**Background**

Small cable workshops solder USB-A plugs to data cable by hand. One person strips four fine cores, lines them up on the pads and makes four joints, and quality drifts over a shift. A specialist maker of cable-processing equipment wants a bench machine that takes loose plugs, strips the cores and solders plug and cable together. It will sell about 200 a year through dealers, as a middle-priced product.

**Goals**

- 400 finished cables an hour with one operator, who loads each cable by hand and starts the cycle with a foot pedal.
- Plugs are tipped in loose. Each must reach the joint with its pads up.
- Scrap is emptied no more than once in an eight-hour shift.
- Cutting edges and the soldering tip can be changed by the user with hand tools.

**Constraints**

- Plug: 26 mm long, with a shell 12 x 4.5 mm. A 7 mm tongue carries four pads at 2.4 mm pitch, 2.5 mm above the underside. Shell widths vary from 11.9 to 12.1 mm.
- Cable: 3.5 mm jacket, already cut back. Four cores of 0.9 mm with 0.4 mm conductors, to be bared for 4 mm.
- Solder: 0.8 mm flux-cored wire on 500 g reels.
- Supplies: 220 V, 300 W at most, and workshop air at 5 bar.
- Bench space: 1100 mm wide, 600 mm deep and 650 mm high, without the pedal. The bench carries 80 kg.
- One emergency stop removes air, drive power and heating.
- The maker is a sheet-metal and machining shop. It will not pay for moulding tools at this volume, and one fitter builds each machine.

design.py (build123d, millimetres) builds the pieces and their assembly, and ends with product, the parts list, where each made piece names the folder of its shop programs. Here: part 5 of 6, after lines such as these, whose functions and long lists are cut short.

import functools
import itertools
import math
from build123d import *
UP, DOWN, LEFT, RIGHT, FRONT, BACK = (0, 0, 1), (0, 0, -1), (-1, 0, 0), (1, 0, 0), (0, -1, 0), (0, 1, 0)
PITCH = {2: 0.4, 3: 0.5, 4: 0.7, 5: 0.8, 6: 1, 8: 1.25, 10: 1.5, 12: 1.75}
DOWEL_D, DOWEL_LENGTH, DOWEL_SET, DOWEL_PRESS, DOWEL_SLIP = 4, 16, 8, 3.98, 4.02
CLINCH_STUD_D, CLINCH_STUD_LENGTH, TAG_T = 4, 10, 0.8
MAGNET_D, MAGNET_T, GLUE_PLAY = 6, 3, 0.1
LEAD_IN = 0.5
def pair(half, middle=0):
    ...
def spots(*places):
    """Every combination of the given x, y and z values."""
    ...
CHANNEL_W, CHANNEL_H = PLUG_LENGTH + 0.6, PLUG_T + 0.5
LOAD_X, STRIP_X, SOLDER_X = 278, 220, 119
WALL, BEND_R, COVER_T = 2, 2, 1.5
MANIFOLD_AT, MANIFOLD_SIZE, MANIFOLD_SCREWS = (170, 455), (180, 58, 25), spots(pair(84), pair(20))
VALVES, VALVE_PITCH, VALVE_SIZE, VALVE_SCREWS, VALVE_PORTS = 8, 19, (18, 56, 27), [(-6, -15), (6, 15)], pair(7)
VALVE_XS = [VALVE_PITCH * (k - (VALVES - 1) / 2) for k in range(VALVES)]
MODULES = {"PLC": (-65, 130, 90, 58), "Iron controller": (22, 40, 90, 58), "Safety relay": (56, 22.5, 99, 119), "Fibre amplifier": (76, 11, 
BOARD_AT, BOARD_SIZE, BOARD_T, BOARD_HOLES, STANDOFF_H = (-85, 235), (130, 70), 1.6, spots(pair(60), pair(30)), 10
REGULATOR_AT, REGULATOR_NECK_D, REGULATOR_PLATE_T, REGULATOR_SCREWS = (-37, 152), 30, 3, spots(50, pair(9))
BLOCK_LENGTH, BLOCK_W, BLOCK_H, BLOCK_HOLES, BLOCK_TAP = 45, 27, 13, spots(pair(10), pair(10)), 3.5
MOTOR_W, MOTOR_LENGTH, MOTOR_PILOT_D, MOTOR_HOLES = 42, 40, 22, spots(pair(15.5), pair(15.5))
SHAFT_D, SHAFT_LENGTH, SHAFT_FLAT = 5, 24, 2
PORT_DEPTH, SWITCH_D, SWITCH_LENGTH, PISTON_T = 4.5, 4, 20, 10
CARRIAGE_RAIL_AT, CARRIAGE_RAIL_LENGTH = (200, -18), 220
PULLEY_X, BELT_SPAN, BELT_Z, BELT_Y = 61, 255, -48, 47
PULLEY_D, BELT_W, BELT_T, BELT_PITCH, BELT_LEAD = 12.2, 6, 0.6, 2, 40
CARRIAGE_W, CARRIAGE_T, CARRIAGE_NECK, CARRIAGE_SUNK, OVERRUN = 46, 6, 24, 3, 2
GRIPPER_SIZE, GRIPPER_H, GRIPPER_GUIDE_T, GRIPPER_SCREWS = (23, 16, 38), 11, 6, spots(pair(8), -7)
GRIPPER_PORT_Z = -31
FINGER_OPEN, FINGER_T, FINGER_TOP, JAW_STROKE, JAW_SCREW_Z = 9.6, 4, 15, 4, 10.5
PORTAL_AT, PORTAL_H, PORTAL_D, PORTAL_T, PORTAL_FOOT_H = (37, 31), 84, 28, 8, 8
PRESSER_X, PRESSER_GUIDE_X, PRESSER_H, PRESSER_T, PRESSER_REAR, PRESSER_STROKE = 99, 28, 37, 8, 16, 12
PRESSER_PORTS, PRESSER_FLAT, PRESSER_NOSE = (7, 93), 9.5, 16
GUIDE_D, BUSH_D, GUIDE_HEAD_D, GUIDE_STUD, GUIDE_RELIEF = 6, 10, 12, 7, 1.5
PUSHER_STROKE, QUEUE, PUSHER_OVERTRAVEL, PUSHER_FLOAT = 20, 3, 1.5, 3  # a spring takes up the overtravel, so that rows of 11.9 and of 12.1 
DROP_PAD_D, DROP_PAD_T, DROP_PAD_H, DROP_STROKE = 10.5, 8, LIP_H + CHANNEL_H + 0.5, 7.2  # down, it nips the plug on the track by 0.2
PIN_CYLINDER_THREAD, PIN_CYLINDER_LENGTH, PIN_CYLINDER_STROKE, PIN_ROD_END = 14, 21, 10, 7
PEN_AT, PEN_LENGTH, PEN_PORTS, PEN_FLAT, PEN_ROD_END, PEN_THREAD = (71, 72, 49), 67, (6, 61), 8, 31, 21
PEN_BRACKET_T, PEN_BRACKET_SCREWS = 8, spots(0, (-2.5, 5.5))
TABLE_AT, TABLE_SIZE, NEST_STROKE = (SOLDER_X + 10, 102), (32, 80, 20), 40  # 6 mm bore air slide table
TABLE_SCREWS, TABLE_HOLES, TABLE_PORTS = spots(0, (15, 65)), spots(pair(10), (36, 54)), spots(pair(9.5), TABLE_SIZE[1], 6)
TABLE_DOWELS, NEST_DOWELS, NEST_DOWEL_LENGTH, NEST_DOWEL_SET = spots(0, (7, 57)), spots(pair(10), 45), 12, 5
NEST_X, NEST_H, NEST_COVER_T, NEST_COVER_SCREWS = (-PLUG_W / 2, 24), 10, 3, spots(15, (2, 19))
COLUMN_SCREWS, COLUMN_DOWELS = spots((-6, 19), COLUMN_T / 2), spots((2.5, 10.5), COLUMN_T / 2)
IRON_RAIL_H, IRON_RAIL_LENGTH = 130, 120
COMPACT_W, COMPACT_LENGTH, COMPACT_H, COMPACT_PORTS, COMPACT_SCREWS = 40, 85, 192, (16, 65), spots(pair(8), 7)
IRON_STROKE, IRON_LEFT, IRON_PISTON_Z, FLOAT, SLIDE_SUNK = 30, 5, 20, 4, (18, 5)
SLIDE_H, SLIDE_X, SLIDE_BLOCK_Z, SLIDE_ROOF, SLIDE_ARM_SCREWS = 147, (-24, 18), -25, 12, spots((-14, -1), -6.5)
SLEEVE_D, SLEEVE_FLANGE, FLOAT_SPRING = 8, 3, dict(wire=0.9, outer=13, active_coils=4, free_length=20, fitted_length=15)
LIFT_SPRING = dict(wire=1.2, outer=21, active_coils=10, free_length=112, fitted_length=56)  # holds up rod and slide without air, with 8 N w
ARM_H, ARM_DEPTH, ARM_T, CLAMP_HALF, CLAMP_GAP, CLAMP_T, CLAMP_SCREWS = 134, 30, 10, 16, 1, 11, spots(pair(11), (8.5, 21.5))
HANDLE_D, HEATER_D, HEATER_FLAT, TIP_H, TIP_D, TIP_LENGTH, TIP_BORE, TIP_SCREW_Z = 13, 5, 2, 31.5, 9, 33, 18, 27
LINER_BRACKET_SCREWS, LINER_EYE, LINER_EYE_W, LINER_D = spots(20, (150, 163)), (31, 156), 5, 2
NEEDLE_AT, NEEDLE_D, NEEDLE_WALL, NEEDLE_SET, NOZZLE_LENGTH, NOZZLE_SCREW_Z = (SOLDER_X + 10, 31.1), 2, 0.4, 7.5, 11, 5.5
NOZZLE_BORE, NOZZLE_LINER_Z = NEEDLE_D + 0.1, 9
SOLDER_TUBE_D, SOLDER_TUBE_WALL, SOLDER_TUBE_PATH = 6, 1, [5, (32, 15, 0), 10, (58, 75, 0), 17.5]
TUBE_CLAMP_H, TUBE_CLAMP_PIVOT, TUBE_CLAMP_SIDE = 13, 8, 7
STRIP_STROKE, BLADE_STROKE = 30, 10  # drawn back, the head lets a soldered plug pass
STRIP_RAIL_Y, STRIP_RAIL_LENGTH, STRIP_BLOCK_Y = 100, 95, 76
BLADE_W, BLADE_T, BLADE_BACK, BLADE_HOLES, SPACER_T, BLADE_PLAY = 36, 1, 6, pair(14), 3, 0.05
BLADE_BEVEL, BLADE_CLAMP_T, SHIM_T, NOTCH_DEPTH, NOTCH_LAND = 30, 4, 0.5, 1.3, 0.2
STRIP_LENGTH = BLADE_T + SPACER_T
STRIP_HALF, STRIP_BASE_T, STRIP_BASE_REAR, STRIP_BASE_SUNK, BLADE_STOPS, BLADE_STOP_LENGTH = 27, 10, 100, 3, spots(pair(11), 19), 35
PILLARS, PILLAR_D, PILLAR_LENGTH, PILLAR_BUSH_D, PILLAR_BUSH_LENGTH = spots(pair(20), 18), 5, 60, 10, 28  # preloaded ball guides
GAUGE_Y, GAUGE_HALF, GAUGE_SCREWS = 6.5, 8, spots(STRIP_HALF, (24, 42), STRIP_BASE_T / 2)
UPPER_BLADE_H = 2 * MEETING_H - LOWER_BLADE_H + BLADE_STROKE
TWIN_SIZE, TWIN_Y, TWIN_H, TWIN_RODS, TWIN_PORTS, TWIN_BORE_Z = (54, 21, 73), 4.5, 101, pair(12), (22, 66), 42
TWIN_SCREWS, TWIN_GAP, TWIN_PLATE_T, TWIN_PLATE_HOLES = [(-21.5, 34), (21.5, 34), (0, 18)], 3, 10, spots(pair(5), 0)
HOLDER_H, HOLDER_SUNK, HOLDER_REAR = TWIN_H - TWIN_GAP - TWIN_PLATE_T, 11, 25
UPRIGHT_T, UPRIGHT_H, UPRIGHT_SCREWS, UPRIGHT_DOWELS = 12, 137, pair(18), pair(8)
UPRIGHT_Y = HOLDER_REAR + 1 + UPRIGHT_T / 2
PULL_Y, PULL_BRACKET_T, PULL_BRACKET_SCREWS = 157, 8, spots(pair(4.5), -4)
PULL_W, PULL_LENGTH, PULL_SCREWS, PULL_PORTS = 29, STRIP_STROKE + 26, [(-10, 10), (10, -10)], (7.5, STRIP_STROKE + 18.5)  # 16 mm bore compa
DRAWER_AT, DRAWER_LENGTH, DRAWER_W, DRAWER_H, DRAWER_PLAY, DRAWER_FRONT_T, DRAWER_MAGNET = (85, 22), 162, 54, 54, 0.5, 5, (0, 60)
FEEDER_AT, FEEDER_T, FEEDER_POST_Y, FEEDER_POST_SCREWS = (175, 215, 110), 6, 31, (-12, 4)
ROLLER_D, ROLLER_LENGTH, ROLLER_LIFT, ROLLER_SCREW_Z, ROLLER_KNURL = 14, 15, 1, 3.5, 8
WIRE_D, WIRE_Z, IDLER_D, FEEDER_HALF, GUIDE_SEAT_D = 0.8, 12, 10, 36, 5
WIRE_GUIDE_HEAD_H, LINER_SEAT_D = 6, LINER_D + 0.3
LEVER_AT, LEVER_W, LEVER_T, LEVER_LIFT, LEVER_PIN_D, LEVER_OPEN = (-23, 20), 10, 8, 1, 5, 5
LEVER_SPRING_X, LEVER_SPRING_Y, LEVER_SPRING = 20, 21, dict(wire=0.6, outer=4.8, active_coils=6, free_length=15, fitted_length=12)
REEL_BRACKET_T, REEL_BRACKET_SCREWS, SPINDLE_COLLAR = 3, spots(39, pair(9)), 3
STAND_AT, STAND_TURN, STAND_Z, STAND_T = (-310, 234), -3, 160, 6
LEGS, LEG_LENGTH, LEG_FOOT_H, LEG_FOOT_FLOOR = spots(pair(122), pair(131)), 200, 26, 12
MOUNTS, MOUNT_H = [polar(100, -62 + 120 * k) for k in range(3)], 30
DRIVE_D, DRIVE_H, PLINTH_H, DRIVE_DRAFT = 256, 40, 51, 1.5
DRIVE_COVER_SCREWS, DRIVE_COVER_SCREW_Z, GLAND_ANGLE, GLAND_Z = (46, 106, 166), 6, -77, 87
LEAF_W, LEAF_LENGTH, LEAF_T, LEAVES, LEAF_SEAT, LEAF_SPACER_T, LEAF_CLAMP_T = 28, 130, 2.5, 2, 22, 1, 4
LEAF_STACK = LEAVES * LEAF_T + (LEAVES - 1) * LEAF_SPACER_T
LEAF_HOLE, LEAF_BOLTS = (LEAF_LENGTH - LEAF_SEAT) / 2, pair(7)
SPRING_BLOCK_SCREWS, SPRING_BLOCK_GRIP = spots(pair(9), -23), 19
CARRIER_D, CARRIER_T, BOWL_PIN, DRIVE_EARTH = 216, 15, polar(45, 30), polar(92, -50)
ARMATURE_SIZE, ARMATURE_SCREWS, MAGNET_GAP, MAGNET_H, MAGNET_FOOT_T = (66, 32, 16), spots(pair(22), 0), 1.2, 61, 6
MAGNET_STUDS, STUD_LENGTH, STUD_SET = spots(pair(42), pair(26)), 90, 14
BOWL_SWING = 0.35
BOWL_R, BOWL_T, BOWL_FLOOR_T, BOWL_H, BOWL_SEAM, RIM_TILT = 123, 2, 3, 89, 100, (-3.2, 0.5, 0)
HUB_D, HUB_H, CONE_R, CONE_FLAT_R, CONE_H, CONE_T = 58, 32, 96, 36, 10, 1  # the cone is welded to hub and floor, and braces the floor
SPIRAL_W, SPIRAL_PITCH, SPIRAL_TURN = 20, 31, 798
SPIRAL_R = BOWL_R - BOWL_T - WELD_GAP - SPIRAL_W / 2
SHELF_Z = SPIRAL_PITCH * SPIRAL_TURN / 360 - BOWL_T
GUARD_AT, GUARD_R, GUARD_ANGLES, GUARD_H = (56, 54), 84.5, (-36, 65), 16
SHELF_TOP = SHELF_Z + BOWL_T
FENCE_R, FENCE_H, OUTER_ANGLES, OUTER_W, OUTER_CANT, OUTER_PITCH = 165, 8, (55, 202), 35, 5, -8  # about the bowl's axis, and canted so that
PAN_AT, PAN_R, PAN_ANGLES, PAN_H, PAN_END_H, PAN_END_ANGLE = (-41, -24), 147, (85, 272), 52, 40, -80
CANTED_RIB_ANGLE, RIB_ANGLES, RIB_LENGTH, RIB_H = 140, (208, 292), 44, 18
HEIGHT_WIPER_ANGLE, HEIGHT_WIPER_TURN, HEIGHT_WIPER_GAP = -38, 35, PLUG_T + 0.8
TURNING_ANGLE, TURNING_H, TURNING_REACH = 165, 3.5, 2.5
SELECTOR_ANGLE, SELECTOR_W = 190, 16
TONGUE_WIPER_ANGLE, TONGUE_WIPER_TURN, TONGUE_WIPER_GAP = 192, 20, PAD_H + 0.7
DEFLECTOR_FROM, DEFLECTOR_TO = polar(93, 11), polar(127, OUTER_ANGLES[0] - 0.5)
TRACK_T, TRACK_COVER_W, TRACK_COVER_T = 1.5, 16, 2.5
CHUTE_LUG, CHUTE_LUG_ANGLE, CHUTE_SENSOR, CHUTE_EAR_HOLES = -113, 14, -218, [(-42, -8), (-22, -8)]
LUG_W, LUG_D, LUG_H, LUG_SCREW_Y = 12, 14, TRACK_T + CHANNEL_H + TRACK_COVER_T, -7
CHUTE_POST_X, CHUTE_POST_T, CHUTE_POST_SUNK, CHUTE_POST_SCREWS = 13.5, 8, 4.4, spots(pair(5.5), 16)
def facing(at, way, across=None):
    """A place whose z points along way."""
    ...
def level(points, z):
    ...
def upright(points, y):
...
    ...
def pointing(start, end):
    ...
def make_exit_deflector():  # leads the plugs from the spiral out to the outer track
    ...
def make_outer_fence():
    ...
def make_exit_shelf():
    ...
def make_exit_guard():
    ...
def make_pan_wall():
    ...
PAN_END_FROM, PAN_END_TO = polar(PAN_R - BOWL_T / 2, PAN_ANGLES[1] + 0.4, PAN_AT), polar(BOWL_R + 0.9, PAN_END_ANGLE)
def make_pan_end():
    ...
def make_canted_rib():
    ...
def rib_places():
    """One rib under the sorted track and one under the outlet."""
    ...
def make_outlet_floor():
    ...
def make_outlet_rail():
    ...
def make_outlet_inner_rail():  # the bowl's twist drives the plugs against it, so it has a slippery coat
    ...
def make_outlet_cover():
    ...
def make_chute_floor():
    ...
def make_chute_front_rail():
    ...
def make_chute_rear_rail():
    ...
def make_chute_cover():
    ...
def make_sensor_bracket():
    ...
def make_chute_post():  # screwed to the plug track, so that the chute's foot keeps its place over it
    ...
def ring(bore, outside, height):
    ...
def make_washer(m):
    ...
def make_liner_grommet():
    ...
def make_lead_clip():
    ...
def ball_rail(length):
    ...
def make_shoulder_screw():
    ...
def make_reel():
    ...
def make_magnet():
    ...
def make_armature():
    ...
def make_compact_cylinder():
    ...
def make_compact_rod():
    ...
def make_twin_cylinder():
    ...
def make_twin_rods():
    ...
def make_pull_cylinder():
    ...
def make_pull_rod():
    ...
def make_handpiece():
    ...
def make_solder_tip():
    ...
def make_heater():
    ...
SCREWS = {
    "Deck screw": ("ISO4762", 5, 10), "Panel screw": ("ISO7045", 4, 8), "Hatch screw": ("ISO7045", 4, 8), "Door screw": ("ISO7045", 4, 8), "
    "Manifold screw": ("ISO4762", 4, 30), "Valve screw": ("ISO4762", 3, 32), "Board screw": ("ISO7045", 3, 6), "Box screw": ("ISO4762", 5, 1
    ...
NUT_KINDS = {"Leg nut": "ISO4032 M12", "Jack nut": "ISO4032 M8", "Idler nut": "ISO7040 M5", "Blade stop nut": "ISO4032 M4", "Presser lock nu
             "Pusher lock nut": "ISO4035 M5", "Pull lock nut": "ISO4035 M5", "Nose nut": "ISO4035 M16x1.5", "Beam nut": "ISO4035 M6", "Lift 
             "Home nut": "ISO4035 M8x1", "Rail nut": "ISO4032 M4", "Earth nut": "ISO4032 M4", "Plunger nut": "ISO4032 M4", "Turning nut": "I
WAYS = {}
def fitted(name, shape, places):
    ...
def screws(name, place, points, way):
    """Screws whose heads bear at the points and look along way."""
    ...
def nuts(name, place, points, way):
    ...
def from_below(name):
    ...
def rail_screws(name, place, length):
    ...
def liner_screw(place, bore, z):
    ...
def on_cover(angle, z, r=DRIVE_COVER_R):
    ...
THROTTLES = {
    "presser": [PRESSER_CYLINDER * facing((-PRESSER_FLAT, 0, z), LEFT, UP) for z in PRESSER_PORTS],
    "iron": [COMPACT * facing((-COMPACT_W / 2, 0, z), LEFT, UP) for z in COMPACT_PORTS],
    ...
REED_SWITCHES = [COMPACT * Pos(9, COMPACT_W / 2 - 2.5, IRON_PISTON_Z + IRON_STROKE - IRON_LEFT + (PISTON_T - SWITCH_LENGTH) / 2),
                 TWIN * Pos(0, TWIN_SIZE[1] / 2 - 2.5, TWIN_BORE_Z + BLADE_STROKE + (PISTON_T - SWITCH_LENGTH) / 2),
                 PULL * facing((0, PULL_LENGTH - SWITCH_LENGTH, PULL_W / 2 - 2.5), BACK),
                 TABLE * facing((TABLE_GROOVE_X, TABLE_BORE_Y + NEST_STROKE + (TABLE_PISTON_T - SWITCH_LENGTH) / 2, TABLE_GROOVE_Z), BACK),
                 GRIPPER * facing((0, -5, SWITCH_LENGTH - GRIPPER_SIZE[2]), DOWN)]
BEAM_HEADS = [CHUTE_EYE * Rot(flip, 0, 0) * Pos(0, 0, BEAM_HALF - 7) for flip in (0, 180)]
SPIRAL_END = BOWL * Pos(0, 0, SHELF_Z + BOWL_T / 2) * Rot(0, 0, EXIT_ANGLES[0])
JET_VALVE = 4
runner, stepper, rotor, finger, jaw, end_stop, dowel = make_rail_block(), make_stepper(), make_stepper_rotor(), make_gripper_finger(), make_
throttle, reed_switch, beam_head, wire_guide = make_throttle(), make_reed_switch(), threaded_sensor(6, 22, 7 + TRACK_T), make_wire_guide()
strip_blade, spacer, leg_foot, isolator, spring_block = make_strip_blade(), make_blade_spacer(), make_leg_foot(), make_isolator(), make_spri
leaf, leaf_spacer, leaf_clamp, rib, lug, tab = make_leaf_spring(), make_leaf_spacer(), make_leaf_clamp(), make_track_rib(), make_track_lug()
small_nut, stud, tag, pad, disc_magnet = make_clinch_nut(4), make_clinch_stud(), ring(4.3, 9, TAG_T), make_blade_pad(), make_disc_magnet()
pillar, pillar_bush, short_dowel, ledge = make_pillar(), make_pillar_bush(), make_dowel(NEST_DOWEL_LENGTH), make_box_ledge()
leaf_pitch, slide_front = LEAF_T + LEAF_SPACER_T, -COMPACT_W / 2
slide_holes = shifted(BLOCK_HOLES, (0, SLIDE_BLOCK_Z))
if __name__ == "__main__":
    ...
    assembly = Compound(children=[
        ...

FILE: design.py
        *[COLUMN * Pos(x, y, DOWEL_SET - DOWEL_LENGTH) * dowel for x, y in COLUMN_DOWELS],  # Column dowel
        *from_below("Column screw"),  # Column screw
        IRON_RAIL * ball_rail(IRON_RAIL_LENGTH),  # Iron rail-1
        *rail_screws("Iron rail screw", IRON_RAIL, IRON_RAIL_LENGTH),  # Iron rail screw
        IRON_RAIL * Pos(SLIDE_H + SLIDE_BLOCK_Z - IRON_RAIL_H, 0) * runner,  # Iron block-1
        COMPACT * make_compact_cylinder(),  # Iron cylinder-1
        COMPACT * make_compact_rod(),  # Iron rod-1
        COMPACT * Pos(0, 0, COMPACT_LENGTH) * make_lift_spring(),  # Lift spring-1
        LIFT_CAP * make_lift_cap(),  # Lift cap-1
        *nuts("Lift nut", LIFT_CAP, [(0, 0, WALL)], UP),  # Lift nut
        *screws("Compact screw", COMPACT, upright(COMPACT_SCREWS, 5 + slide_front), FRONT),  # Compact screw
        SLIDE * make_iron_slide(),  # Iron slide-1
        *screws("Upper slide screw", SLIDE, upright(slide_holes[1::2], slide_front + SLIDE_SUNK[1]), FRONT),  # Upper slide screw
        *screws("Lower slide screw", SLIDE, upright(slide_holes[::2], slide_front + SLIDE_SUNK[0]), FRONT),  # Lower slide screw
        SLIDE * make_float_sleeve(),  # Float sleeve-1
        SLIDE * make_float_spring(),  # Float spring-1
        SLIDE * facing((0, 0, -SLIDE_ROOF), DOWN) * make_washer(5),  # Float washer-1
        *screws("Float screw", SLIDE, [(0, 0, -SLIDE_ROOF - 1)], DOWN),  # Float screw
        ARM * make_iron_arm(),  # Iron arm-1
        *screws("Arm screw", SLIDE, [(SLIDE_X[0] - ARM_T + 4.4, y, z) for y, z in SLIDE_ARM_SCREWS], LEFT),  # Arm screw
        ARM * make_iron_cap(),  # Iron cap-1
        *screws("Cap screw", ARM, upright(CLAMP_SCREWS, 4.4 - CLAMP_T), FRONT),  # Cap screw
        TIP * make_handpiece(),  # Handpiece-1
        TIP * make_heater(),  # Heater-1
        TIP * make_solder_tip(),  # Solder tip-1
        *screws("Tip set screw", TIP, [(0, HEATER_FLAT + 3, TIP_SCREW_Z)], BACK),  # Tip set screw
        COLUMN * facing((0, 0, 0), FRONT) * make_liner_bracket(),  # Liner bracket-1
        *screws("Liner bracket screw", COLUMN, upright(LINER_BRACKET_SCREWS, -WALL), FRONT),  # Liner bracket screw
        COLUMN * facing((LINER_EYE[0], -WALL, LINER_EYE[1]), FRONT) * make_liner_grommet(),  # Liner grommet-1

        POST * make_nozzle_post(),  # Nozzle post-1
        *from_below("Post screw"),  # Post screw
        TUBE_CLAMP * make_tube_clamp(),  # Tube clamp-1
        *screws("Swivel screw", TUBE_CLAMP, [(-TUBE_CLAMP_PIVOT, -0.6, TUBE_CLAMP_H / 2)], FRONT),  # Swivel screw
        *screws("Tube set screw", TUBE_CLAMP, [(SOLDER_TUBE_D / 2 + 4, 0, TUBE_CLAMP_H / 2)], RIGHT),  # Tube set screw
        SOLDER_TUBE * make_solder_tube(),  # Solder tube-1
        NOZZLE * make_solder_nozzle(),  # Solder nozzle-1
        NEEDLE * make_solder_needle(),  # Solder needle-1
        *screws("Needle set screw", NOZZLE, [(NEEDLE_D / 2 + 3, 0, NOZZLE_SCREW_Z)], RIGHT),  # Needle set screw
        BLOW_TUBE * make_blow_tube(),  # Blow tube-1

        STRIP_RAIL * ball_rail(STRIP_RAIL_LENGTH),  # Strip rail-1
        *rail_screws("Strip rail screw", STRIP_RAIL, STRIP_RAIL_LENGTH),  # Strip rail screw
        STRIP_RAIL * Pos(STRIP_BLOCK_Y - STRIP_RAIL_Y, 0) * runner,  # Strip block-1
        STRIP_BASE * make_strip_base(),  # Strip base-1
        *screws("Strip base screw", STRIP_BASE, level(shifted(BLOCK_HOLES, (0, STRIP_BLOCK_Y)), STRIP_BASE_T - STRIP_BASE_SUNK), UP),  # Strip base screw
        *[STRIP_BASE * Pos(*at) * pillar for at in PILLARS],  # Pillar
        *[STRIPPER * Pos(x, y, UPPER_BLADE_H + BLADE_BACK + LEAD_IN) * pillar_bush for x, y in PILLARS],  # Pillar bush
        STRIP_BASE * make_length_gauge(),  # Length gauge-1
        *screws("Gauge screw", STRIP_BASE * Pos(WALL, 0), GAUGE_SCREWS, RIGHT),  # Gauge screw
        UPRIGHT * make_strip_upright(),  # Strip upright-1
        *[UPRIGHT * Pos(x, 0, DOWEL_SET - DOWEL_LENGTH) * dowel for x in UPRIGHT_DOWELS],  # Upright dowel
        *screws("Upright screw", STRIP_BASE, spots(UPRIGHT_SCREWS, UPRIGHT_Y, 5.5), DOWN),  # Upright screw
        TWIN * make_twin_cylinder(),  # Blade cylinder-1
        TWIN * make_twin_rods(),  # Blade rods-1
        *screws("Twin screw", TWIN, upright(TWIN_SCREWS, 4.5 - TWIN_SIZE[1] / 2), FRONT),  # Twin screw
        HOLDER * make_blade_holder(),  # Blade holder-1
        *screws("Holder screw", STRIPPER, level(shifted(TWIN_PLATE_HOLES, (0, TWIN_Y)), UPPER_BLADE_H + BLADE_BACK + HOLDER_SUNK), DOWN),  # Holder screw
        *[place * strip_blade for place in (LOWER_BLADES, UPPER_BLADES)],  # Strip blade
        LOWER_BLADES * Pos(0, 0, -STRIP_LENGTH) * make_trim_anvil(),  # Trim anvil-1
        UPPER_BLADES * Pos(0, 0, STRIP_LENGTH) * make_trim_blade(),  # Trim blade-1
        *[place * spacer for place in (UPPER_BLADES * Pos(0, 0, BLADE_T), UPPER_BLADES * Pos(0, 0, STRIP_LENGTH + BLADE_T))],  # Blade spacer
        *[LOWER_BLADES * Pos(x, 0, -SPACER_T) * pad for x in BLADE_HOLES],  # Blade pad
        LOWER_BLADES * Pos(0, 0, -STRIP_LENGTH - SHIM_T) * make_blade_shim(),  # Blade shim-1
        LOWER_BLADES * Pos(0, 0, BLADE_T) * make_blade_clamp(),  # Blade clamp-1
        *screws("Lower blade screw", LOWER_BLADES, spots(BLADE_HOLES, 0, BLADE_T + BLADE_CLAMP_T), UP),  # Lower blade screw
        *screws("Upper blade screw", UPPER_BLADES, spots(BLADE_HOLES, 0, 2 * STRIP_LENGTH), UP),  # Upper blade screw
        *screws("Blade stop screw", STRIPPER, level(BLADE_STOPS, UPPER_BLADE_H + BLADE_BACK - BLADE_STROKE - BLADE_STOP_LENGTH), DOWN),  # Blade stop screw
        *nuts("Blade stop nut", STRIP_BASE, level(BLADE_STOPS, 0), DOWN),  # Blade stop nut
        PULL_BRACKET * make_pull_bracket(),  # Pull bracket-1
        *from_below("Pull bracket screw"),  # Pull bracket screw
        PULL * make_pull_cylinder(),  # Pull cylinder-1
        PULL * make_pull_rod(),  # Pull rod-1
        *screws("Pull screw", PULL, upright(PULL_SCREWS, PULL_LENGTH - 3.5), BACK),  # Pull screw

        *nuts("Pull lock nut", STRIP_BASE, [(0, STRIP_BASE_REAR, STRIP_BASE_T / 2)], BACK),  # Pull lock nut
        DECK * Pos(STRIP_X, 0) * make_scrap_funnel(),  # Scrap funnel-1
        DRAWER * make_drawer_guide(),  # Drawer guide-1
        DRAWER * make_scrap_drawer(),  # Scrap drawer-1
        DRAWER * facing((0, *DRAWER_MAGNET), RIGHT) * disc_magnet,  # Drawer magnet-1

        FEEDER_POST * make_feeder_post(),  # Feeder post-1
        *from_below("Feeder foot screw"),  # Feeder foot screw
        FEEDER * make_feeder_plate(),  # Feeder plate-1
        *screws("Feeder screw", FEEDER, spots(FEEDER_POST_SCREWS, FEEDER_POST_Y, 0), UP),  # Feeder screw
        FEEDER * Pos(0, 0, -FEEDER_T) * Rot(0, 0, 90) * stepper,  # Feeder motor-1
        FEEDER * Pos(0, 0, -FEEDER_T) * Rot(0, 0, -90) * rotor,  # Feeder rotor-1
        *screws("Feeder motor screw", FEEDER, level(MOTOR_HOLES, -3.5), UP),  # Feeder motor screw
        FEEDER * Pos(0, 0, ROLLER_LIFT) * Rot(0, 0, -90) * make_feed_roller(),  # Feed roller-1
        *screws("Roller set screw", FEEDER, [(0, -SHAFT_FLAT - 5, ROLLER_LIFT + ROLLER_SCREW_Z)], FRONT),  # Roller set screw
        FEEDER * Pos(*LEVER_AT) * make_washer(5),  # Lever washer-1
        LEVER * make_idler_lever(),  # Idler lever-1
        FEEDER * Pos(*LEVER_AT) * make_shoulder_screw(),  # Lever pin-1
        IDLER * ring(3, 5.2, 4),  # Idler inner ring-1
        IDLER * ring(5.3, IDLER_D, 4),  # Idler outer ring-1
        *screws("Bearing screw", IDLER, [(0, 0, 4)], UP),  # Bearing screw
        FEEDER * facing((LEVER_SPRING_X, LEVER_SPRING_Y, LEVER_LIFT + LEVER_T / 2), BACK) * make_lever_spring(),  # Lever spring-1
        *screws("Tension screw", FEEDER, [(LEVER_SPRING_X, LEVER_SPRING_Y + LEVER_SPRING["fitted_length"] + 6, LEVER_LIFT + LEVER_T / 2)], BACK),  # Tension screw
        *[place * wire_guide for place in WIRE_GUIDES],  # Wire guide
        *liner_screw(NOZZLE, NOZZLE_BORE, NOZZLE_LINER_Z), *liner_screw(WIRE_GUIDES[1], LINER_SEAT_D, WIRE_GUIDE_HEAD_H / 2),  # Liner set screw
        REEL_BRACKET * make_reel_bracket(),  # Reel bracket-1
        *screws("Reel bracket screw", REEL_BRACKET, level(REEL_BRACKET_SCREWS, REEL_BRACKET_T), UP),  # Reel bracket screw
        SPINDLE * make_reel_spindle(),  # Reel spindle-1
        *screws("Spindle screw", SPINDLE, [(0, 0, -REEL_BRACKET_T)], DOWN),  # Spindle screw
        SPINDLE * Pos(0, 0, SPINDLE_COLLAR) * make_reel(),  # Solder reel-1

        *fitted("Throttle", throttle, [place for places in THROTTLES.values() for place in places]),  # Throttle
        *fitted("Reed switch", reed_switch, REED_SWITCHES),  # Reed switch

        STAND * Pos(0, 0, STAND_Z) * make_stand_plate(),  # Stand plate-1
        *screws("Leg", STAND, level(LEGS, LEG_FOOT_FLOOR + LEG_LENGTH), UP),  # Leg
        *[STAND * Pos(*at) * leg_foot for at in LEGS],  # Leg foot
        *nuts("Leg nut", STAND, level(LEGS, STAND_Z - STAND_T), DOWN),  # Leg nut
        *nuts("Leg nut", STAND, level(LEGS, STAND_Z), UP),  # Leg nut
        LEAD_CLIP * make_lead_clip(),  # Lead clip-1
        *screws("Clip screw", LEAD_CLIP, [(0, 0, 1.6)], UP),  # Clip screw
        *[DRIVE * Pos(x, y, -MOUNT_H) * isolator for x, y in MOUNTS],  # Isolator
        *screws("Isolator screw", DRIVE, level(MOUNTS, -MOUNT_H - STAND_T), DOWN),  # Isolator screw
        DRIVE * make_drive_base(),  # Drive base-1
        *[place * spring_block for place in SPRING_BLOCKS],  # Spring block
        *[s for place in SPRING_BLOCKS for s in screws("Spring block screw", place, level(SPRING_BLOCK_SCREWS, SPRING_BLOCK_GRIP), UP)],  # Spring block screw
        *[seat * Pos(0, -LEAF_HOLE, k * leaf_pitch) * leaf for seat in LEAF_SEATS[:3] for k in range(LEAVES)],  # Leaf spring
        *[seat * Pos(0, 0, LEAF_T + k * leaf_pitch) * leaf_spacer for seat in LEAF_SEATS for k in range(LEAVES - 1)],  # Leaf spacer
        *[seat * Pos(0, 0, LEAF_STACK) * leaf_clamp for seat in LEAF_SEATS],  # Leaf clamp
        *[s for seat in LEAF_SEATS for s in screws("Leaf bolt", seat, spots(LEAF_BOLTS, 0, LEAF_STACK + LEAF_CLAMP_T), UP)],  # Leaf bolt
        *screws("Jack stud", DRIVE, level(MAGNET_STUDS, PLINTH_H - STUD_SET + STUD_LENGTH), UP),  # Jack stud
        *nuts("Jack nut", DRIVE, level(MAGNET_STUDS, PLINTH_H), UP),  # Jack nut
        *nuts("Jack nut", MAGNET, level(MAGNET_STUDS, 0), DOWN),  # Jack nut
        *nuts("Jack nut", MAGNET, level(MAGNET_STUDS, MAGNET_FOOT_T), UP),  # Jack nut
        MAGNET * make_magnet(),  # Bowl magnet-1
        CARRIER * make_armature(),  # Armature-1
        CARRIER * make_carrier(),  # Carrier-1
        CARRIER * Pos(*BOWL_PIN, CARRIER_T - DOWEL_SET) * dowel,  # Bowl dowel-1
        *screws("Armature screw", CARRIER, level(ARMATURE_SCREWS, CARRIER_T - 6.5), UP),  # Armature screw
        DRIVE_COVER * make_drive_cover(),  # Drive cover-1
        *[s for angle in DRIVE_COVER_SCREWS for s in screws("Drive cover screw", on_cover(angle, DRIVE_COVER_SCREW_Z), [(0, 0, 0)], UP)],  # Drive cover screw

        BOWL * Pos(0, 0, -BOWL_FLOOR_T) * make_bowl_floor(),  # Bowl floor-1
        BOWL * make_bowl_hub(),  # Bowl hub-1
        BOWL * facing((0, 0, CONE_H), DOWN) * make_bowl_cone(),  # Bowl cone-1
        BOWL * Pos(0, 0, HUB_H) * make_washer(10),  # Bowl washer-1
        *screws("Bowl bolt", BOWL, [(0, 0, HUB_H + 2)], UP),  # Bowl bolt
        BOWL * make_bowl_wall(),  # Bowl wall-1
        wound_on(SPIRAL_END, SPIRAL_PITCH, -SPIRAL_TURN) * make_bowl_spiral(),  # Bowl spiral-1
        over_track(wound_on(SPIRAL_END, SPIRAL_PITCH, HEIGHT_WIPER_ANGLE) * Pos(0, 0, BOWL_T / 2 + HEIGHT_WIPER_GAP), SPIRAL_PITCH, SPIRAL_R) * make_height_wiper(),  # Height wiper-1
        BOWL * Pos(0, 0, SHELF_TOP) * pointing(DEFLECTOR_FROM, DEFLECTOR_TO) * make_exit_deflector(),  # Exit deflector-1
        BOWL * Pos(0, 0, SHELF_Z) * make_exit_shelf(),  # Exit shelf-1
        BOWL * Pos(*GUARD_AT, SHELF_TOP) * make_exit_guard(),  # Exit guard-1
        BOWL * Pos(*PAN_AT) * make_pan_wall(),  # Pan wall-1
        BOWL * pointing(PAN_END_FROM, PAN_END_TO) * make_pan_end(),  # Pan end-1
        *[place * rib for place in rib_places()],  # Track rib
        on_outer(CANTED_RIB_ANGLE, FENCE_R - BOWL_R, -BOWL_T - 0.1) * Pos(BOWL_R + 0.05, 0) * make_canted_rib(),  # Canted rib-1
        on_outer(OUTER_ANGLES[0], OUTER_W / 2, -BOWL_T / 2) * make_outer_track(),  # Outer track-1
        on_outer(SELECTOR_ANGLE, SELECTOR_W / 2, -BOWL_T / 2) * make_selector_rail(),  # Selector rail-1
        FENCE * make_outer_fence(),  # Outer fence-1
        *screws("Turning screw", TURNING_SCREW, [(0, 0, SCREWS["Turning screw"][2] - TURNING_REACH)], UP),  # Turning screw
        *nuts("Turning nut", TURNING_SCREW, [(0, 0, BOWL_T)], UP),  # Turning nut
        over_track(on_outer(TONGUE_WIPER_ANGLE, z=TONGUE_WIPER_GAP), OUTER_PITCH, FENCE_R, OUTER_CANT) * make_tongue_wiper(),  # Tongue wiper-1
        SORTED * make_sorted_track(),  # Sorted track-1
        SORTED * Pos(0, 0, -BOWL_T) * make_sorted_fence(),  # Sorted fence-1
        SORTED * make_inner_guide(),  # Inner guide-1
        OUTLET * make_outlet_floor(),  # Outlet floor-1
        OUTLET_RAILS[0] * Pos(0, -TRACK_T) * make_outlet_rail(),  # Outlet rail-1
        OUTLET_RAILS[1] * make_outlet_inner_rail(),  # Outlet inner rail-1
        OUTLET * Pos(0, 0, CHANNEL_H) * make_outlet_cover(),  # Outlet cover-1
        *[place * lug for place in LUGS],  # Track lug
        *[place * Pos(0, 0, LUG_H) * tab for place in LUGS],  # Cover tab
        *[s for place in LUGS for s in screws("Cover screw", place, [(0, LUG_SCREW_Y, LUG_H + TRACK_COVER_T)], UP)],  # Cover screw
        CHUTE * make_chute_floor(),  # Chute floor-1
        CHUTE * make_chute_front_rail(),  # Chute front rail-1
        CHUTE * make_chute_rear_rail(),  # Chute rear rail-1
        CHUTE * make_chute_cover(),  # Chute cover-1
        CHUTE_EYE * make_sensor_bracket(),  # Sensor bracket-1
        *fitted("Beam head", beam_head, BEAM_HEADS),  # Beam head
        *[n for place in BEAM_HEADS for n in nuts("Beam nut", place, [(0, 0, 7)], DOWN)],  # Beam nut
        CHUTE_POST * make_chute_post(),  # Chute post-1
        *screws("Chute post screw", CHUTE_POST, upright(CHUTE_POST_SCREWS, CHUTE_POST_T - CHUTE_POST_SUNK), BACK),  # Chute post screw
        *screws("Chute screw", CHUTE, upright(CHUTE_EAR_HOLES, CHANNEL_W / 2), FRONT),  # Chute screw
    ])

    def every(name, count=None):
        return [f"{name}-{k + 1}" for k in range(count or len(WAYS[name]))]

    def copies(*names):
        """A bare name stands for all copies of a fastener, or for the only copy of another piece."""
        return [c for n in names for c in ([n] if n[0] == "@" or n[-1].isdigit() else every(n) if n in WAYS else [f"{n}-1"])]

    def put(names, way=UP, travel=80, **more):
        return {"put": copies(*([names] if isinstance(names, str) else names)), "from": list(way), "travel": travel, **more}

    def driven(name, *numbers, travel=None, **more):
        """Steps that put fasteners in along their own axes."""
        steps = {}
        for k in numbers or range(1, len(WAYS[name]) + 1):
            steps.setdefault(tuple(WAYS[name][k - 1]), []).append(f"{name}-{k}")
        return [put(names, way, travel or (SCREWS[name][2] + 14 if name in SCREWS else 20), **more) for way, names in steps.items()]

    def group(name, *steps):
        return {"group": name, "steps": list(steps)}

    def along(place, way=UP):
        return [round(v, 4) for v in (place * Pos(*way)).position - place.position]

    def at(place, point=(0, 0, 0)):
        return [round(v, 2) for v in (place * Pos(*point)).position]

    def threads(m, points, into, depth, male=False, pitch=None):
        return [{"male": male, "d": m, "pitch": pitch or PITCH[m], "from": list(p), "to": list(Vector(p) + Vector(into) * depth)} for p in points]

    def unit(name, finish, grams, tapped=(), **more):
        return {"bought": name, "finish": finish, "grams": grams, **({"threads": tapped} if tapped else {}), **more}

    ALUMINIUM, STAINLESS, SHEET, STEEL = "aluminium 6061-T6", "stainless steel 304", "steel DC01", "steel C45"
    WHITE, GREEN, BLACK, SILVER, DARK = "#dcdfdc paint", "#17332f paint", "black plastic", "aluminium", "blackened steel"
    MADE = [
        (SHEET, WHITE, ["Base tub", "Base front", "Base rear", "Front panel", "Rear hatch", "Box shell", "Box floor", "Box top", "Box ledge", "Box door", "Drawer guide"]),
        ("mild steel S235", WHITE, ["Stand plate"]),
        (ALUMINIUM, SILVER, ["Deck", "Carriage plate", "Belt clamp", "Portal post", "Portal plate", "Presser plate", "Plug track", "Pusher lug", "Iron column", "Iron slide", "Iron arm",
                             "Iron cap", "Nozzle post", "Tube clamp", "Strip base", "Strip upright", "Blade holder", "Pull bracket", "Feeder post", "Feeder plate", "Idler lever",
                             "Reel spindle", "Chute post", "Feed block", "Carrier"]),
        (ALUMINIUM, "#18191b paint", ["Guide beam", "Pen bracket"]),
        (STAINLESS, "stainless steel", ["Comb", "Guide rod", "Presser finger", "Track cover", "Nest cover", "Solder tube", "Outer track", "Outer fence", "Outlet floor",
                                        "Outlet rail", "Outlet cover", "Track lug", "Cover tab", "Chute floor", "Chute front rail", "Chute rear rail", "Chute cover", "Sensor bracket", "Bowl hub", "Exit guard",
                                        "Selector rail", "Sorted track", "Sorted fence", "Tongue wiper", "Blade shim", "Pusher keeper", "Solder needle"]),
        (STAINLESS, "#a9adb0 paint", ["Inner guide", "Outlet inner rail"]),  # PTFE
        (STAINLESS, "chrome", ["Drive cover"]),
        (STAINLESS, GREEN, ["Bowl floor", "Bowl wall", "Bowl cone", "Bowl spiral", "Exit shelf", "Pan wall", "Pan end", "Track rib", "Canted rib", "Height wiper", "Exit deflector"]),
        (STEEL, "nickel", ["Jaw"]),
        (STEEL, DARK, ["Pusher", "Nest", "Spring block", "Feed roller"]),
        ("mild steel S235", DARK, ["Blade clamp", "Blade spacer", "Blade pad", "Leaf clamp"]),
        (SHEET, DARK, ["Dross tray", "Liner bracket", "Leaf spacer", "Length gauge", "Lift cap"]),
        ("mild steel S235", "zinc steel", ["Regulator plate", "Reel bracket"]),
        ("tool steel O1", "steel", ["Strip blade", "Trim blade", "Trim anvil"]),
        ("spring steel", DARK, ["Leaf spring"]),
        ("spring steel", "steel", ["Float spring", "Lever spring", "Pusher spring", "Lift spring"]),
        ("brass C360", "brass", ["Guide bush", "Float sleeve", "Pusher sleeve", "Wire guide", "Solder nozzle"]),
        ("copper", "copper", ["Blow tube"]),
        ("PA12", "grey plastic", ["Scrap funnel", "Scrap drawer"]),
        ("acetal (POM)", BLACK, ["End stop", "Drop pad"]),
        ("cast iron", "#2f83d0 paint", ["Drive base"]),
        ("FR4", "green", ["Valve board"])]
    pieces = {name: {"folder": name.lower().replace(" ", "_"), "material": material, "finish": finish} for material, finish, names in MADE for name in names}
    pieces["Guide rod"]["threads"] = threads(4, [(0, 0, -GUIDE_STUD)], UP, GUIDE_STUD - GUIDE_RELIEF, male=True)
    pieces["Drive base"]["threads"] = threads(8, level(MAGNET_STUDS, PLINTH_H), DOWN, STUD_SET + 2)
    pieces["Presser plate"]["threads"] = threads(4, [(PRESSER_GUIDE_X, 0, 0)], UP, PRESSER_T)
    pieces |= {name: {"bought": f"{standard} M{m}x{length}", "finish": DARK if standard == "ISO4762" else "zinc steel"} for name, (standard, m, length) in SCREWS.items()}
    pieces |= {name: {"bought": kind} for name, kind in NUT_KINDS.items()}
    pieces["Nose nut"]["finish"] = "brass"
    pieces |= {name: {"bought": kind} for name, kind in {"Base nut": "CLINCH M5", "Box nut": "CLINCH M5", "Standoff": f"STANDOFF M3x{STANDOFF_H}", "Column dowel": "ISO2338 4x16",
                                                         "Upright dowel": "ISO2338 4x16", "Float washer": "ISO7089 M5", "Lever washer": "ISO7089 M5", "Bowl washer": "ISO7089 M10",
                                                         "Idler inner ring": "BEARING 623", "Idler outer ring": "BEARING 623", "Bowl dowel": "ISO2338 4x16", "Pusher washer": "ISO7089 M5",
                                                         "Track dowel": "ISO2338 4x16", "Table dowel": "ISO2338 4x16", "Nest dowel": f"ISO2338 4x{NEST_DOWEL_LENGTH}",
                                                         "Tray magnet": f"MAGNET {MAGNET_D}x{MAGNET_T}", "Drawer magnet": f"MAGNET {MAGNET_D}x{MAGNET_T}"}.items()}
    pieces |= {f"{place} nut": {"bought": "CLINCH M4"} for place in ("Floor", "Foot", "Panel", "Hatch", "Door", "Lid")}
    pieces |= {f"{use} stud": {"bought": f"STUD M{CLINCH_STUD_D}x{CLINCH_STUD_LENGTH}"} for use in ("Earth", "Rail")}
    for fixed, moving, name, finishes, grams, fixed_threads, moving_threads in [
        *((f"{axis} rail", f"{axis} block", f"MGN12H ball rail {length} long with block", ("steel", "steel"), (round(0.65 * length), 54), [], threads(3, level(BLOCK_HOLES, BLOCK_H), DOWN, BLOCK_TAP))
          for axis, length in (("Carriage", CARRIAGE_RAIL_LENGTH), ("Iron", IRON_RAIL_LENGTH), ("Strip", STRIP_RAIL_LENGTH))),
        *((f"{axis} motor", f"{axis} rotor", "NEMA 17 stepper motor 42 x 40, 24 V 1.5 A, 0.4 N m", (DARK, "steel"), (210, 70), threads(3, level(MOTOR_HOLES, 0), DOWN, 5), []) for axis in ("Carriage", "Feeder")),
        ("Idler hub", "Idler pulley", "GT2 idler pulley, 20 teeth, on ball bearings", ("steel", SILVER), (4, 3), [], []),
        ("Pillar", "Pillar bush", "miniature ball guide set, hardened pillar 5 x 60 with bush 10 x 28", ("steel", "steel"), (9, 11), [], []),
        ("Presser cylinder", "Presser rod", "adjustable-stroke round air cylinder, 16 bore, ISO 6432 nose, with 24 V reed switch", (SILVER, "chrome"), (85, 110),
         threads(16, [(0, 0, 0)], DOWN, PRESSER_NOSE, True, 1.5) + threads(5, spots(-PRESSER_FLAT, 0, PRESSER_PORTS), RIGHT, PORT_DEPTH), threads(6, [(0, 0, PRESSER_H - PORTAL_H - PORTAL_T + 0.5)], UP, 16, True)),
        ("Pusher cylinder", "Pusher rod", "pen air cylinder 16 x 20 with 24 V reed switch", ("chrome", "chrome"), (50, 15),
         threads(10, [(0, 0, 0)], DOWN, PEN_BRACKET_T, True, 1) + threads(5, spots(PEN_FLAT, 0, PEN_PORTS), LEFT, PORT_DEPTH), threads(5, [(0, 0, -PEN_ROD_END)], UP, PEN_THREAD, True)),
        ("Drop cylinder", "Drop rod", "pin air cylinder 6 x 10 with spring return, M10 x 1 body", ("nickel", "chrome"), (13, 1.5),
         threads(10, [(0, 0, 0)], UP, PIN_CYLINDER_THREAD, True, 1) + threads(5, [(0, 0, PIN_CYLINDER_LENGTH)], DOWN, PORT_DEPTH), threads(3, [(0, 0, -PIN_ROD_END)], UP, PIN_ROD_END, True)),
        ("Iron cylinder", "Iron rod", "adjustable-stroke free-mount air cylinder 25 x 30", (SILVER, "chrome"), (230, 150),
         threads(5, spots(-COMPACT_W / 2, 0, COMPACT_PORTS), RIGHT, PORT_DEPTH), threads(5, [(0, 0, SLIDE_H + FLOAT_SPRING["fitted_length"] + SLEEVE_FLANGE - COMPACT_H)], UP, 12) + threads(6, [(0, 0, COMPACT_LENGTH + LIFT_SPRING["fitted_length"])], UP, 17, True)),
        ("Blade cylinder", "Blade rods", "twin-rod air cylinder 16 x 10", (SILVER, DARK), (170, 90),
         threads(5, spots(TWIN_SIZE[0] / 2, 0, TWIN_PORTS), LEFT, PORT_DEPTH), threads(4, level(TWIN_PLATE_HOLES, -TWIN_GAP), DOWN, TWIN_PLATE_T)),
        ("Pull cylinder", "Pull rod", "compact air cylinder 16 x 30", (SILVER, "chrome"), (95, 22),
         threads(5, spots(PULL_W / 2, PULL_PORTS, 0), LEFT, PORT_DEPTH), threads(5, [(0, STRIP_BASE_REAR - PULL_Y - 7, 0)], BACK, 13, True)),
        ("Table body", "Table slide", "slide-table air cylinder, twin 6 x 40", (SILVER, SILVER), (95, 65),
         threads(5, TABLE_PORTS, FRONT, PORT_DEPTH) + threads(4, level(TABLE_SCREWS, 0), UP, 8), threads(3, level(TABLE_HOLES, TABLE_SIZE[2]), DOWN, 7)),
        ("Gripper", "Gripper finger", "parallel gripper air cylinder 10 x 8", (SILVER, "steel"), (50, 5),
         [t for side in (-1, 1) for t in threads(5, [(side * GRIPPER_SIZE[0] / 2, 0, GRIPPER_PORT_Z)], (-side, 0, 0), PORT_DEPTH)], []),
        ("Bowl magnet", "Armature", "electromagnetic vibrator actuator with armature, 220 V 100 W", ("#1f8a5a plastic", DARK), (1500, 260), [], threads(6, level(ARMATURE_SCREWS, 0), DOWN, 12)),
        ("Regulator", "Filter bowl", "filter-regulator G1/4 with gauge, 1 MPa", (BLACK, "clear"), (260, 30), threads(REGULATOR_NECK_D, [(0, 0, 0)], UP, 14, True, 1.5), [])]:
        pieces |= {fixed: unit(name, finishes[0], grams[0], fixed_threads), moving: unit(name, finishes[1], grams[1], moving_threads)}
    pieces |= {
        "Regulator nut": unit("panel nut M30 x 1.5", "#e0402c plastic", 6, threads(REGULATOR_NECK_D, [(0, 0, 0)], UP, 7, pitch=1.5)),
        "Gland": {"bought": "GLAND M12", "finish": "white plastic"},
        "Base foot": unit("rubber foot 26 x 10 with M4 stud", "black rubber", 8, threads(4, [(0, 0, 0)], UP, 6, True)),
        "Leg foot": unit("rubber machine foot with M12 insert", "black rubber", 35, threads(12, [(0, 0, LEG_FOOT_H)], DOWN, LEG_FOOT_H - LEG_FOOT_FLOOR)),
        "Isolator": unit("rubber mount 38 x 30, M8 stud and socket", "black rubber", 55, threads(8, [(0, 0, 0)], UP, 12) + threads(8, [(0, 0, MOUNT_H)], UP, 12, True)),
        "Deck grommet": unit("rubber grommet 40", "black rubber", 6, material="rubber"),
        "Box grommet": unit("rubber grommet 30", "black rubber", 3, material="rubber"),
        "Air grommet": unit("rubber grommet 16", "black rubber", 2, material="rubber"),
        "Liner grommet": unit("rubber grommet 5", "black rubber", 0.2, material="rubber"),
        "Port plug": unit("blanking plug for a 4 mm push-in fitting", BLACK, 0.5),
        "Branch fitting": unit("plug-in Y fitting for 4 mm tubes", BLACK, 3),
        "Earth tag": unit("M4 earth ring terminal with toothed washer", "brass", 0.3),
        "Power supply": unit("enclosed power supply, 220 V to 24 V, 200 W, fanless", SILVER, 470),
        "Stepper driver": unit("stepper driver 24 V 2 A", BLACK, 110),
        "Bowl controller": unit("variable-frequency bowl feeder controller 220 V 1.5 A, 40 to 120 Hz, for a panel, with spring clips", "grey plastic", 430),
        "Bowl contactor": unit("miniature contactor, two poles 220 V 6 A with a mirror contact, coil 24 V 3 W", "grey plastic", 220),
        "Lead clip": unit("rubber-lined P-clip for a 6 mm cable", "zinc steel", 3),
        "Dump valve": unit("3/2 solenoid dump valve G1/4, 24 V 3 W", SILVER, 200),
        "Manifold": unit("valve manifold, 8 stations, with silencers", SILVER, 520, threads(3, [(x + u, v, MANIFOLD_SIZE[2]) for x in VALVE_XS for u, v in VALVE_SCREWS], DOWN, 7)),
        "Solenoid valve": unit("5/2 solenoid valve M5, 24 V 2.5 W, with push-in fittings", SILVER, 120),
        "Mains inlet": unit("IEC C14 inlet with 4 A fuse and two-pole switch", BLACK, 35),
        "Pedal socket": unit("two-pole pedal socket, 12 mm", "nickel", 10, threads(12, [(0, 0, 0)], DOWN, 12, True, 1.5)),
        "Foot switch": unit("foot switch, one make contact, with lead and plug", BLACK, 140),
        "Stop button": unit("latching emergency stop button 22 mm, two break contacts", "red plastic", 45, threads(22, [(0, 0, 0)], DOWN, 12, True, 1.5)),
        "Stop button nut": unit("panel nut M22 x 1.5", BLACK, 3, threads(22, [(0, 0, 0)], UP, 6, pitch=1.5)),
        "Touch panel": unit("5 inch touch panel 24 V 4 W with spring clips", "#35345a plastic", 330),
        "DIN rail": unit("top-hat rail EN 60715, 35 x 7.5", "zinc steel", 100),
        "PLC": unit("PLC 24 V 6 W, 16 inputs, 16 transistor outputs, rail clip", "grey plastic", 420),
        "Iron controller": unit("soldering iron controller 24 V 100 W with thermocouple input and over-temperature cut-out, rail clip", "grey plastic", 160),
        "Safety relay": unit("safety relay 24 V, three 6 A contacts, rail clip", "yellow plastic", 180),
        "Fibre amplifier": unit("fibre sensor amplifier 24 V, rail clip", BLACK, 40),
        "Terminal block": unit("terminal block with 2 A, 3 A and 5 A fuses, rail clip", "grey plastic", 90),
        "Drive pulley": unit("GT2 pulley, 20 teeth, 5 bore", SILVER, 6, threads(3, [(8, 0, -BELT_W / 2 - 4.5)], LEFT, 5.5)),
        "Belt": unit("GT2 toothed belt 550 x 6", "black rubber", 5, material="rubber"),
        "Home sensor": unit("inductive proximity sensor M8 x 1, 2 mm on any metal, 24 V", "nickel", 15, threads(8, [(0, 0, 0)], UP, 24, True, 1)),
        "Beam head": unit("through-beam light sensor head M6, 24 V", DARK, 8, threads(6, [(0, 0, 0)], UP, 7 + TRACK_T, True)),
        "Plug fibre": unit("reflective optical fibre head M3", "nickel", 0.6, threads(3, [(0, 0, 0)], UP, NEST_COVER_T - 0.2, True)),
        "Reed switch": unit("cylinder reed switch 4 mm with groove clamp, 24 V", BLACK, 1),
        "Presser switch": unit(pieces["Presser cylinder"]["bought"], BLACK, 3),
        "Pusher switch": unit(pieces["Pusher cylinder"]["bought"], BLACK, 3),

        "Throttle": unit("elbow flow control M5, 4 mm push-in", BLACK, 8, threads(5, [(0, 0, 0)], DOWN, 4, True)),
        "Ball plunger": unit("spring ball plunger M4, light load, 2 to 4 N", "steel", 1, threads(4, [(0, 0, 0.5)], UP, 9, True)),
        "Lever pin": unit("shoulder screw 5 x 9, M4", DARK, 4, threads(4, [(0, 0, 0)], DOWN, 5.5, True)),
        **{name: unit("soldering handpiece 24 V 90 W with heater cartridge and thermocouple", *look) for name, look in (("Handpiece", (BLACK, 55)), ("Heater", ("stainless steel", 14)))},
        "Solder tip": unit("iron-plated copper soldering tip for USB plugs, four teeth at 2.4", "nickel", 11, threads(3, [(0, TIP_D / 2, TIP_SCREW_Z)], FRONT, (TIP_D - HEATER_D) / 2)),
        "Solder reel": unit("reel of 0.8 flux-cored solder wire, 500 g", BLACK, 530)}

    bowl_welds = [("Bowl hub", "Bowl floor"), ("Bowl cone", "Bowl floor"), ("Bowl cone", "Bowl hub"), ("Bowl wall", "Bowl floor"), ("Bowl spiral", "Bowl wall"), ("Exit shelf", "Bowl wall"), ("Exit guard", "Exit shelf"),
                  ("Pan wall", "Bowl floor"), ("Pan end", "Bowl floor"), *((c, "Bowl wall") for c in [*every("Track rib", 2), "Canted rib"]), ("Outer track", "Exit shelf"), ("Outer track", "Canted rib"),
                  ("Selector rail", "Outer track"), ("Selector rail", "Outer fence"), ("Outer fence", "Outer track"), ("Outer fence", "Sorted fence"), ("Sorted track", "Track rib-1"), ("Sorted track", "Bowl wall"),
                  ("Sorted fence", "Sorted track"), ("Inner guide", "Sorted track"), ("Tongue wiper", "Outer fence"), ("Height wiper", "Bowl wall"), ("Exit deflector", "Exit shelf"),
                  ("Outlet floor", "Sorted track"), ("Outlet floor", "Track rib-2"), ("Outlet rail", "Outlet floor"), ("Outlet inner rail", "Outlet floor"),
                  ("Track lug-1", "Sorted fence"), ("Track lug-2", "Outlet rail"), ("Cover tab-1", "Outlet cover"), ("Cover tab-2", "Outlet cover")]
    joins = {
        "weld": [("Base front", "Base tub"), ("Base rear", "Base tub"), ("Box floor", "Box shell"), *((c, "Box shell") for c in every("Box ledge", 2)), *bowl_welds,  # TIG
                 ("Drawer guide", "Base tub"),
                 ("Chute front rail", "Chute floor"), ("Chute rear rail", "Chute floor"), ("Sensor bracket", "Chute rear rail"), ("Track lug-3", "Chute front rail"),
                 ("Track lug-4", "Chute front rail"), ("Cover tab-3", "Chute cover"), ("Cover tab-4", "Chute cover"), ("Track lug-5", "Chute rear rail"), ("Cover tab-5", "Chute cover")],
        "press": [*((c, "Base tub") for c in every("Base nut", 4)), *((c, "Box floor") for c in every("Box nut", 4)), *((c, "Box shell") for c in every("Standoff", 4)),
                  *((c, "Iron column") for c in every("Column dowel", 2)), *((c, "Strip upright") for c in every("Upright dowel", 2)), ("Guide bush", "Portal plate"),
                  *((c, "Feeder plate") for c in every("Wire guide", 2)), ("Bowl dowel", "Carrier"), ("Earth stud-2", "Rear hatch"),
                  *((c, host) for name, host in (("Track dowel", "Plug track"), ("Table dowel", "Deck"), ("Nest dowel", "Nest"), ("Pillar", "Strip base")) for c in every(name, 2)),
                  *((c, f"Box ledge-{k // 2 + 1}") for k, c in enumerate(every("Lid nut", 4))),
                  *((c, "Base tub") for c in every("Floor nut", len(floor_nuts())) + every("Foot nut", 4)), *((c, "Base front") for c in every("Panel nut", 4)),
                  *((c, "Base rear") for c in every("Hatch nut", 4)), *((c, "Box shell") for c in [*every("Door nut", 4), *every("Rail stud", 2), "Earth stud-1"]),
                  ("Port plug", f"Solenoid valve-{JET_VALVE + 1}"), ("Branch fitting", "Solenoid valve-1")],  # these two are gripped by the fittings' collets
        "clamp": [*((name, "DIN rail") for name in MODULES), ("Handpiece", "Iron cap"), *zip(every("Reed switch"), ("Iron cylinder", "Blade cylinder", "Pull cylinder", "Table body", "Gripper"))],
        "snap": [("Touch panel", "Box door"), ("Mains inlet", "Base rear"), ("Bowl controller", "Base tub")],
        "solder": [("Solder nozzle", "Solder tube")],  # silver braze
        "glue": [("Blow tube", "Nozzle post"), *((c, "Blade holder") for c in every("Pillar bush", 2)), *((c, "Deck") for c in every("Tray magnet", 2)), ("Scrap funnel", "Deck"), ("Drawer magnet", "Scrap drawer")],
        "magnet": [*(("Dross tray", c) for c in every("Tray magnet", 2)), ("Drawer magnet", "Base tub")]}

    leaves, leaf_spacers = every("Leaf spring", 3 * LEAVES), every("Leaf spacer", 6 * (LEAVES - 1))
    bowl_pieces = sorted({c for both in bowl_welds for c in copies(*both)})
    bodies = {
        "frame": copies("Base tub"),
        "bowl": [*bowl_pieces, *copies("Carrier", "Armature", "Armature screw", "Bowl bolt", "Bowl washer", "Bowl dowel", "Cover screw-1", "Cover screw-2", "Turning screw", "Turning nut", "Earth screw-4", "Earth tag-4"), *every("Spring block", 6)[3:],
                 *every("Spring block screw")[6:], *every("Leaf bolt")[6:], *every("Leaf clamp", 6)[3:], *leaf_spacers[3 * (LEAVES - 1):]],
        "pusher rod": copies("Pusher rod", "Pusher sleeve", "Pusher spring", "Pusher washer", "Pusher lock nut"),
        "pusher": copies("Pusher", "Pusher lug", "Pusher screw"),
        "drop pad": copies("Drop rod", "Drop pad"),
        "nest": copies("Table slide", "Nest", *every("Nest dowel", 2), "Nest screw", "Nest cover", "Nest cover screw", "Ball plunger", "Plunger nut", "Plug fibre"),
        "carriage": copies("Carriage block", "Carriage plate", "Carriage screw", "Belt clamp", "Belt clamp screw", "Gripper", "Gripper screw", "Comb", "Comb screw", "Throttle-11", "Throttle-12", "Reed switch-5"),
        "drive pulley": copies("Carriage rotor", "Drive pulley", "Pulley set screw"),
        "idler pulley": copies("Idler pulley"),
        "left jaw": copies("Gripper finger-1", "Jaw-1", "Jaw screw-1"),
        "right jaw": copies("Gripper finger-2", "Jaw-2", "Jaw screw-2"),
        "strip head": copies("Strip block", "Strip base", "Strip base screw", "Strip upright", *every("Upright dowel", 2), "Upright screw", "Blade cylinder", "Twin screw", "Strip blade-1", "Trim anvil",
                             *every("Blade pad", 2), "Blade shim", "Blade clamp", "Lower blade screw", "Blade stop screw", "Blade stop nut", "Pull rod", "Pull lock nut", "Throttle-5", "Throttle-6", "Reed switch-2",
                             *every("Pillar", 2), "Length gauge", "Gauge screw"),
        "blades": copies("Blade rods", "Blade holder", "Holder screw", "Strip blade-2", "Trim blade", *every("Blade spacer", 2), "Upper blade screw", *every("Pillar bush", 2)),
        "presser": copies("Presser rod", "Presser plate", "Presser lock nut", "Guide rod", "Presser finger", "Finger screw"),
        "iron rod": copies("Iron rod", "Float sleeve", "Float washer", "Float screw", "Float spring", "Lift cap", "Lift nut"),
        "iron slide": copies("Iron block", "Iron slide", "Upper slide screw", "Lower slide screw", "Iron arm", "Arm screw", "Iron cap", "Cap screw", "Handpiece", "Heater", "Solder tip", "Tip set screw"),
        "feed roller": copies("Feeder rotor", "Feed roller", "Roller set screw"),
        "idler lever": copies("Idler lever", "Idler inner ring", "Bearing screw"),
        "idler roller": copies("Idler outer ring"),
        "reel": copies("Solder reel")}

    def joint(name, kind, moves, place, axis, span=None, on="frame", **more):
        return {"name": name, "type": kind, "on": on, "moves": moves, "at": at(place), "axis": list(axis), **({"range": list(span)} if span else {}), **more}

    joints = [
        joint("bowl", "hinge", "bowl", CARRIER, UP, pair(BOWL_SWING), flexes="Leaf spring-1"),  # all six leaves bend, and their lean lifts the bowl by 0.2 as it twists
        joint("pusher", "slide", "pusher rod", PEN, RIGHT, (0, PUSHER_STROKE)),
        joint("pusher float", "slide", "pusher", PUSHER_SLEEVE, LEFT, (0, PUSHER_FLOAT), "pusher rod", after={"pusher": PUSHER_STROKE}),
        joint("drop pad", "slide", "drop pad", PIN_CYLINDER, DOWN, (0, DROP_STROKE)),
        joint("nest", "slide", "nest", TABLE, FRONT, (0, NEST_STROKE)),
        joint("carriage", "slide", "carriage", CARRIAGE_RAIL, RIGHT, (SOLDER_X - LOAD_X - OVERRUN, OVERRUN)),
        joint("drive pulley", "hinge", "drive pulley", BELT, BACK),
        joint("idler pulley", "hinge", "idler pulley", BELT * Pos(BELT_SPAN, 0), BACK),
        joint("left jaw", "slide", "left jaw", FINGERS[0], RIGHT, (0, JAW_STROKE), "carriage"),
        joint("right jaw", "slide", "right jaw", FINGERS[1], LEFT, (0, JAW_STROKE), "carriage"),
        joint("strip pull", "slide", "strip head", STRIP_RAIL, BACK, (0, STRIP_STROKE)),
        joint("blades", "slide", "blades", TWIN, DOWN, (0, BLADE_STROKE), "strip head"),
        joint("presser", "slide", "presser", PRESSER_CYLINDER, UP, (0, PRESSER_STROKE)),
        joint("iron", "slide", "iron rod", COMPACT, UP, (-IRON_LEFT, IRON_STROKE - IRON_LEFT)),
        joint("iron float", "slide", "iron slide", SLIDE, UP, (0, FLOAT), "iron rod"),
        joint("solder feed", "hinge", "feed roller", FEEDER, DOWN),
        joint("idler lever", "hinge", "idler lever", LEVER, UP, (0, LEVER_OPEN)),
        joint("idler roller", "hinge", "idler roller", IDLER, UP, on="idler lever"),
        joint("reel", "hinge", "reel", SPINDLE, along(SPINDLE), lifts_off=True)]
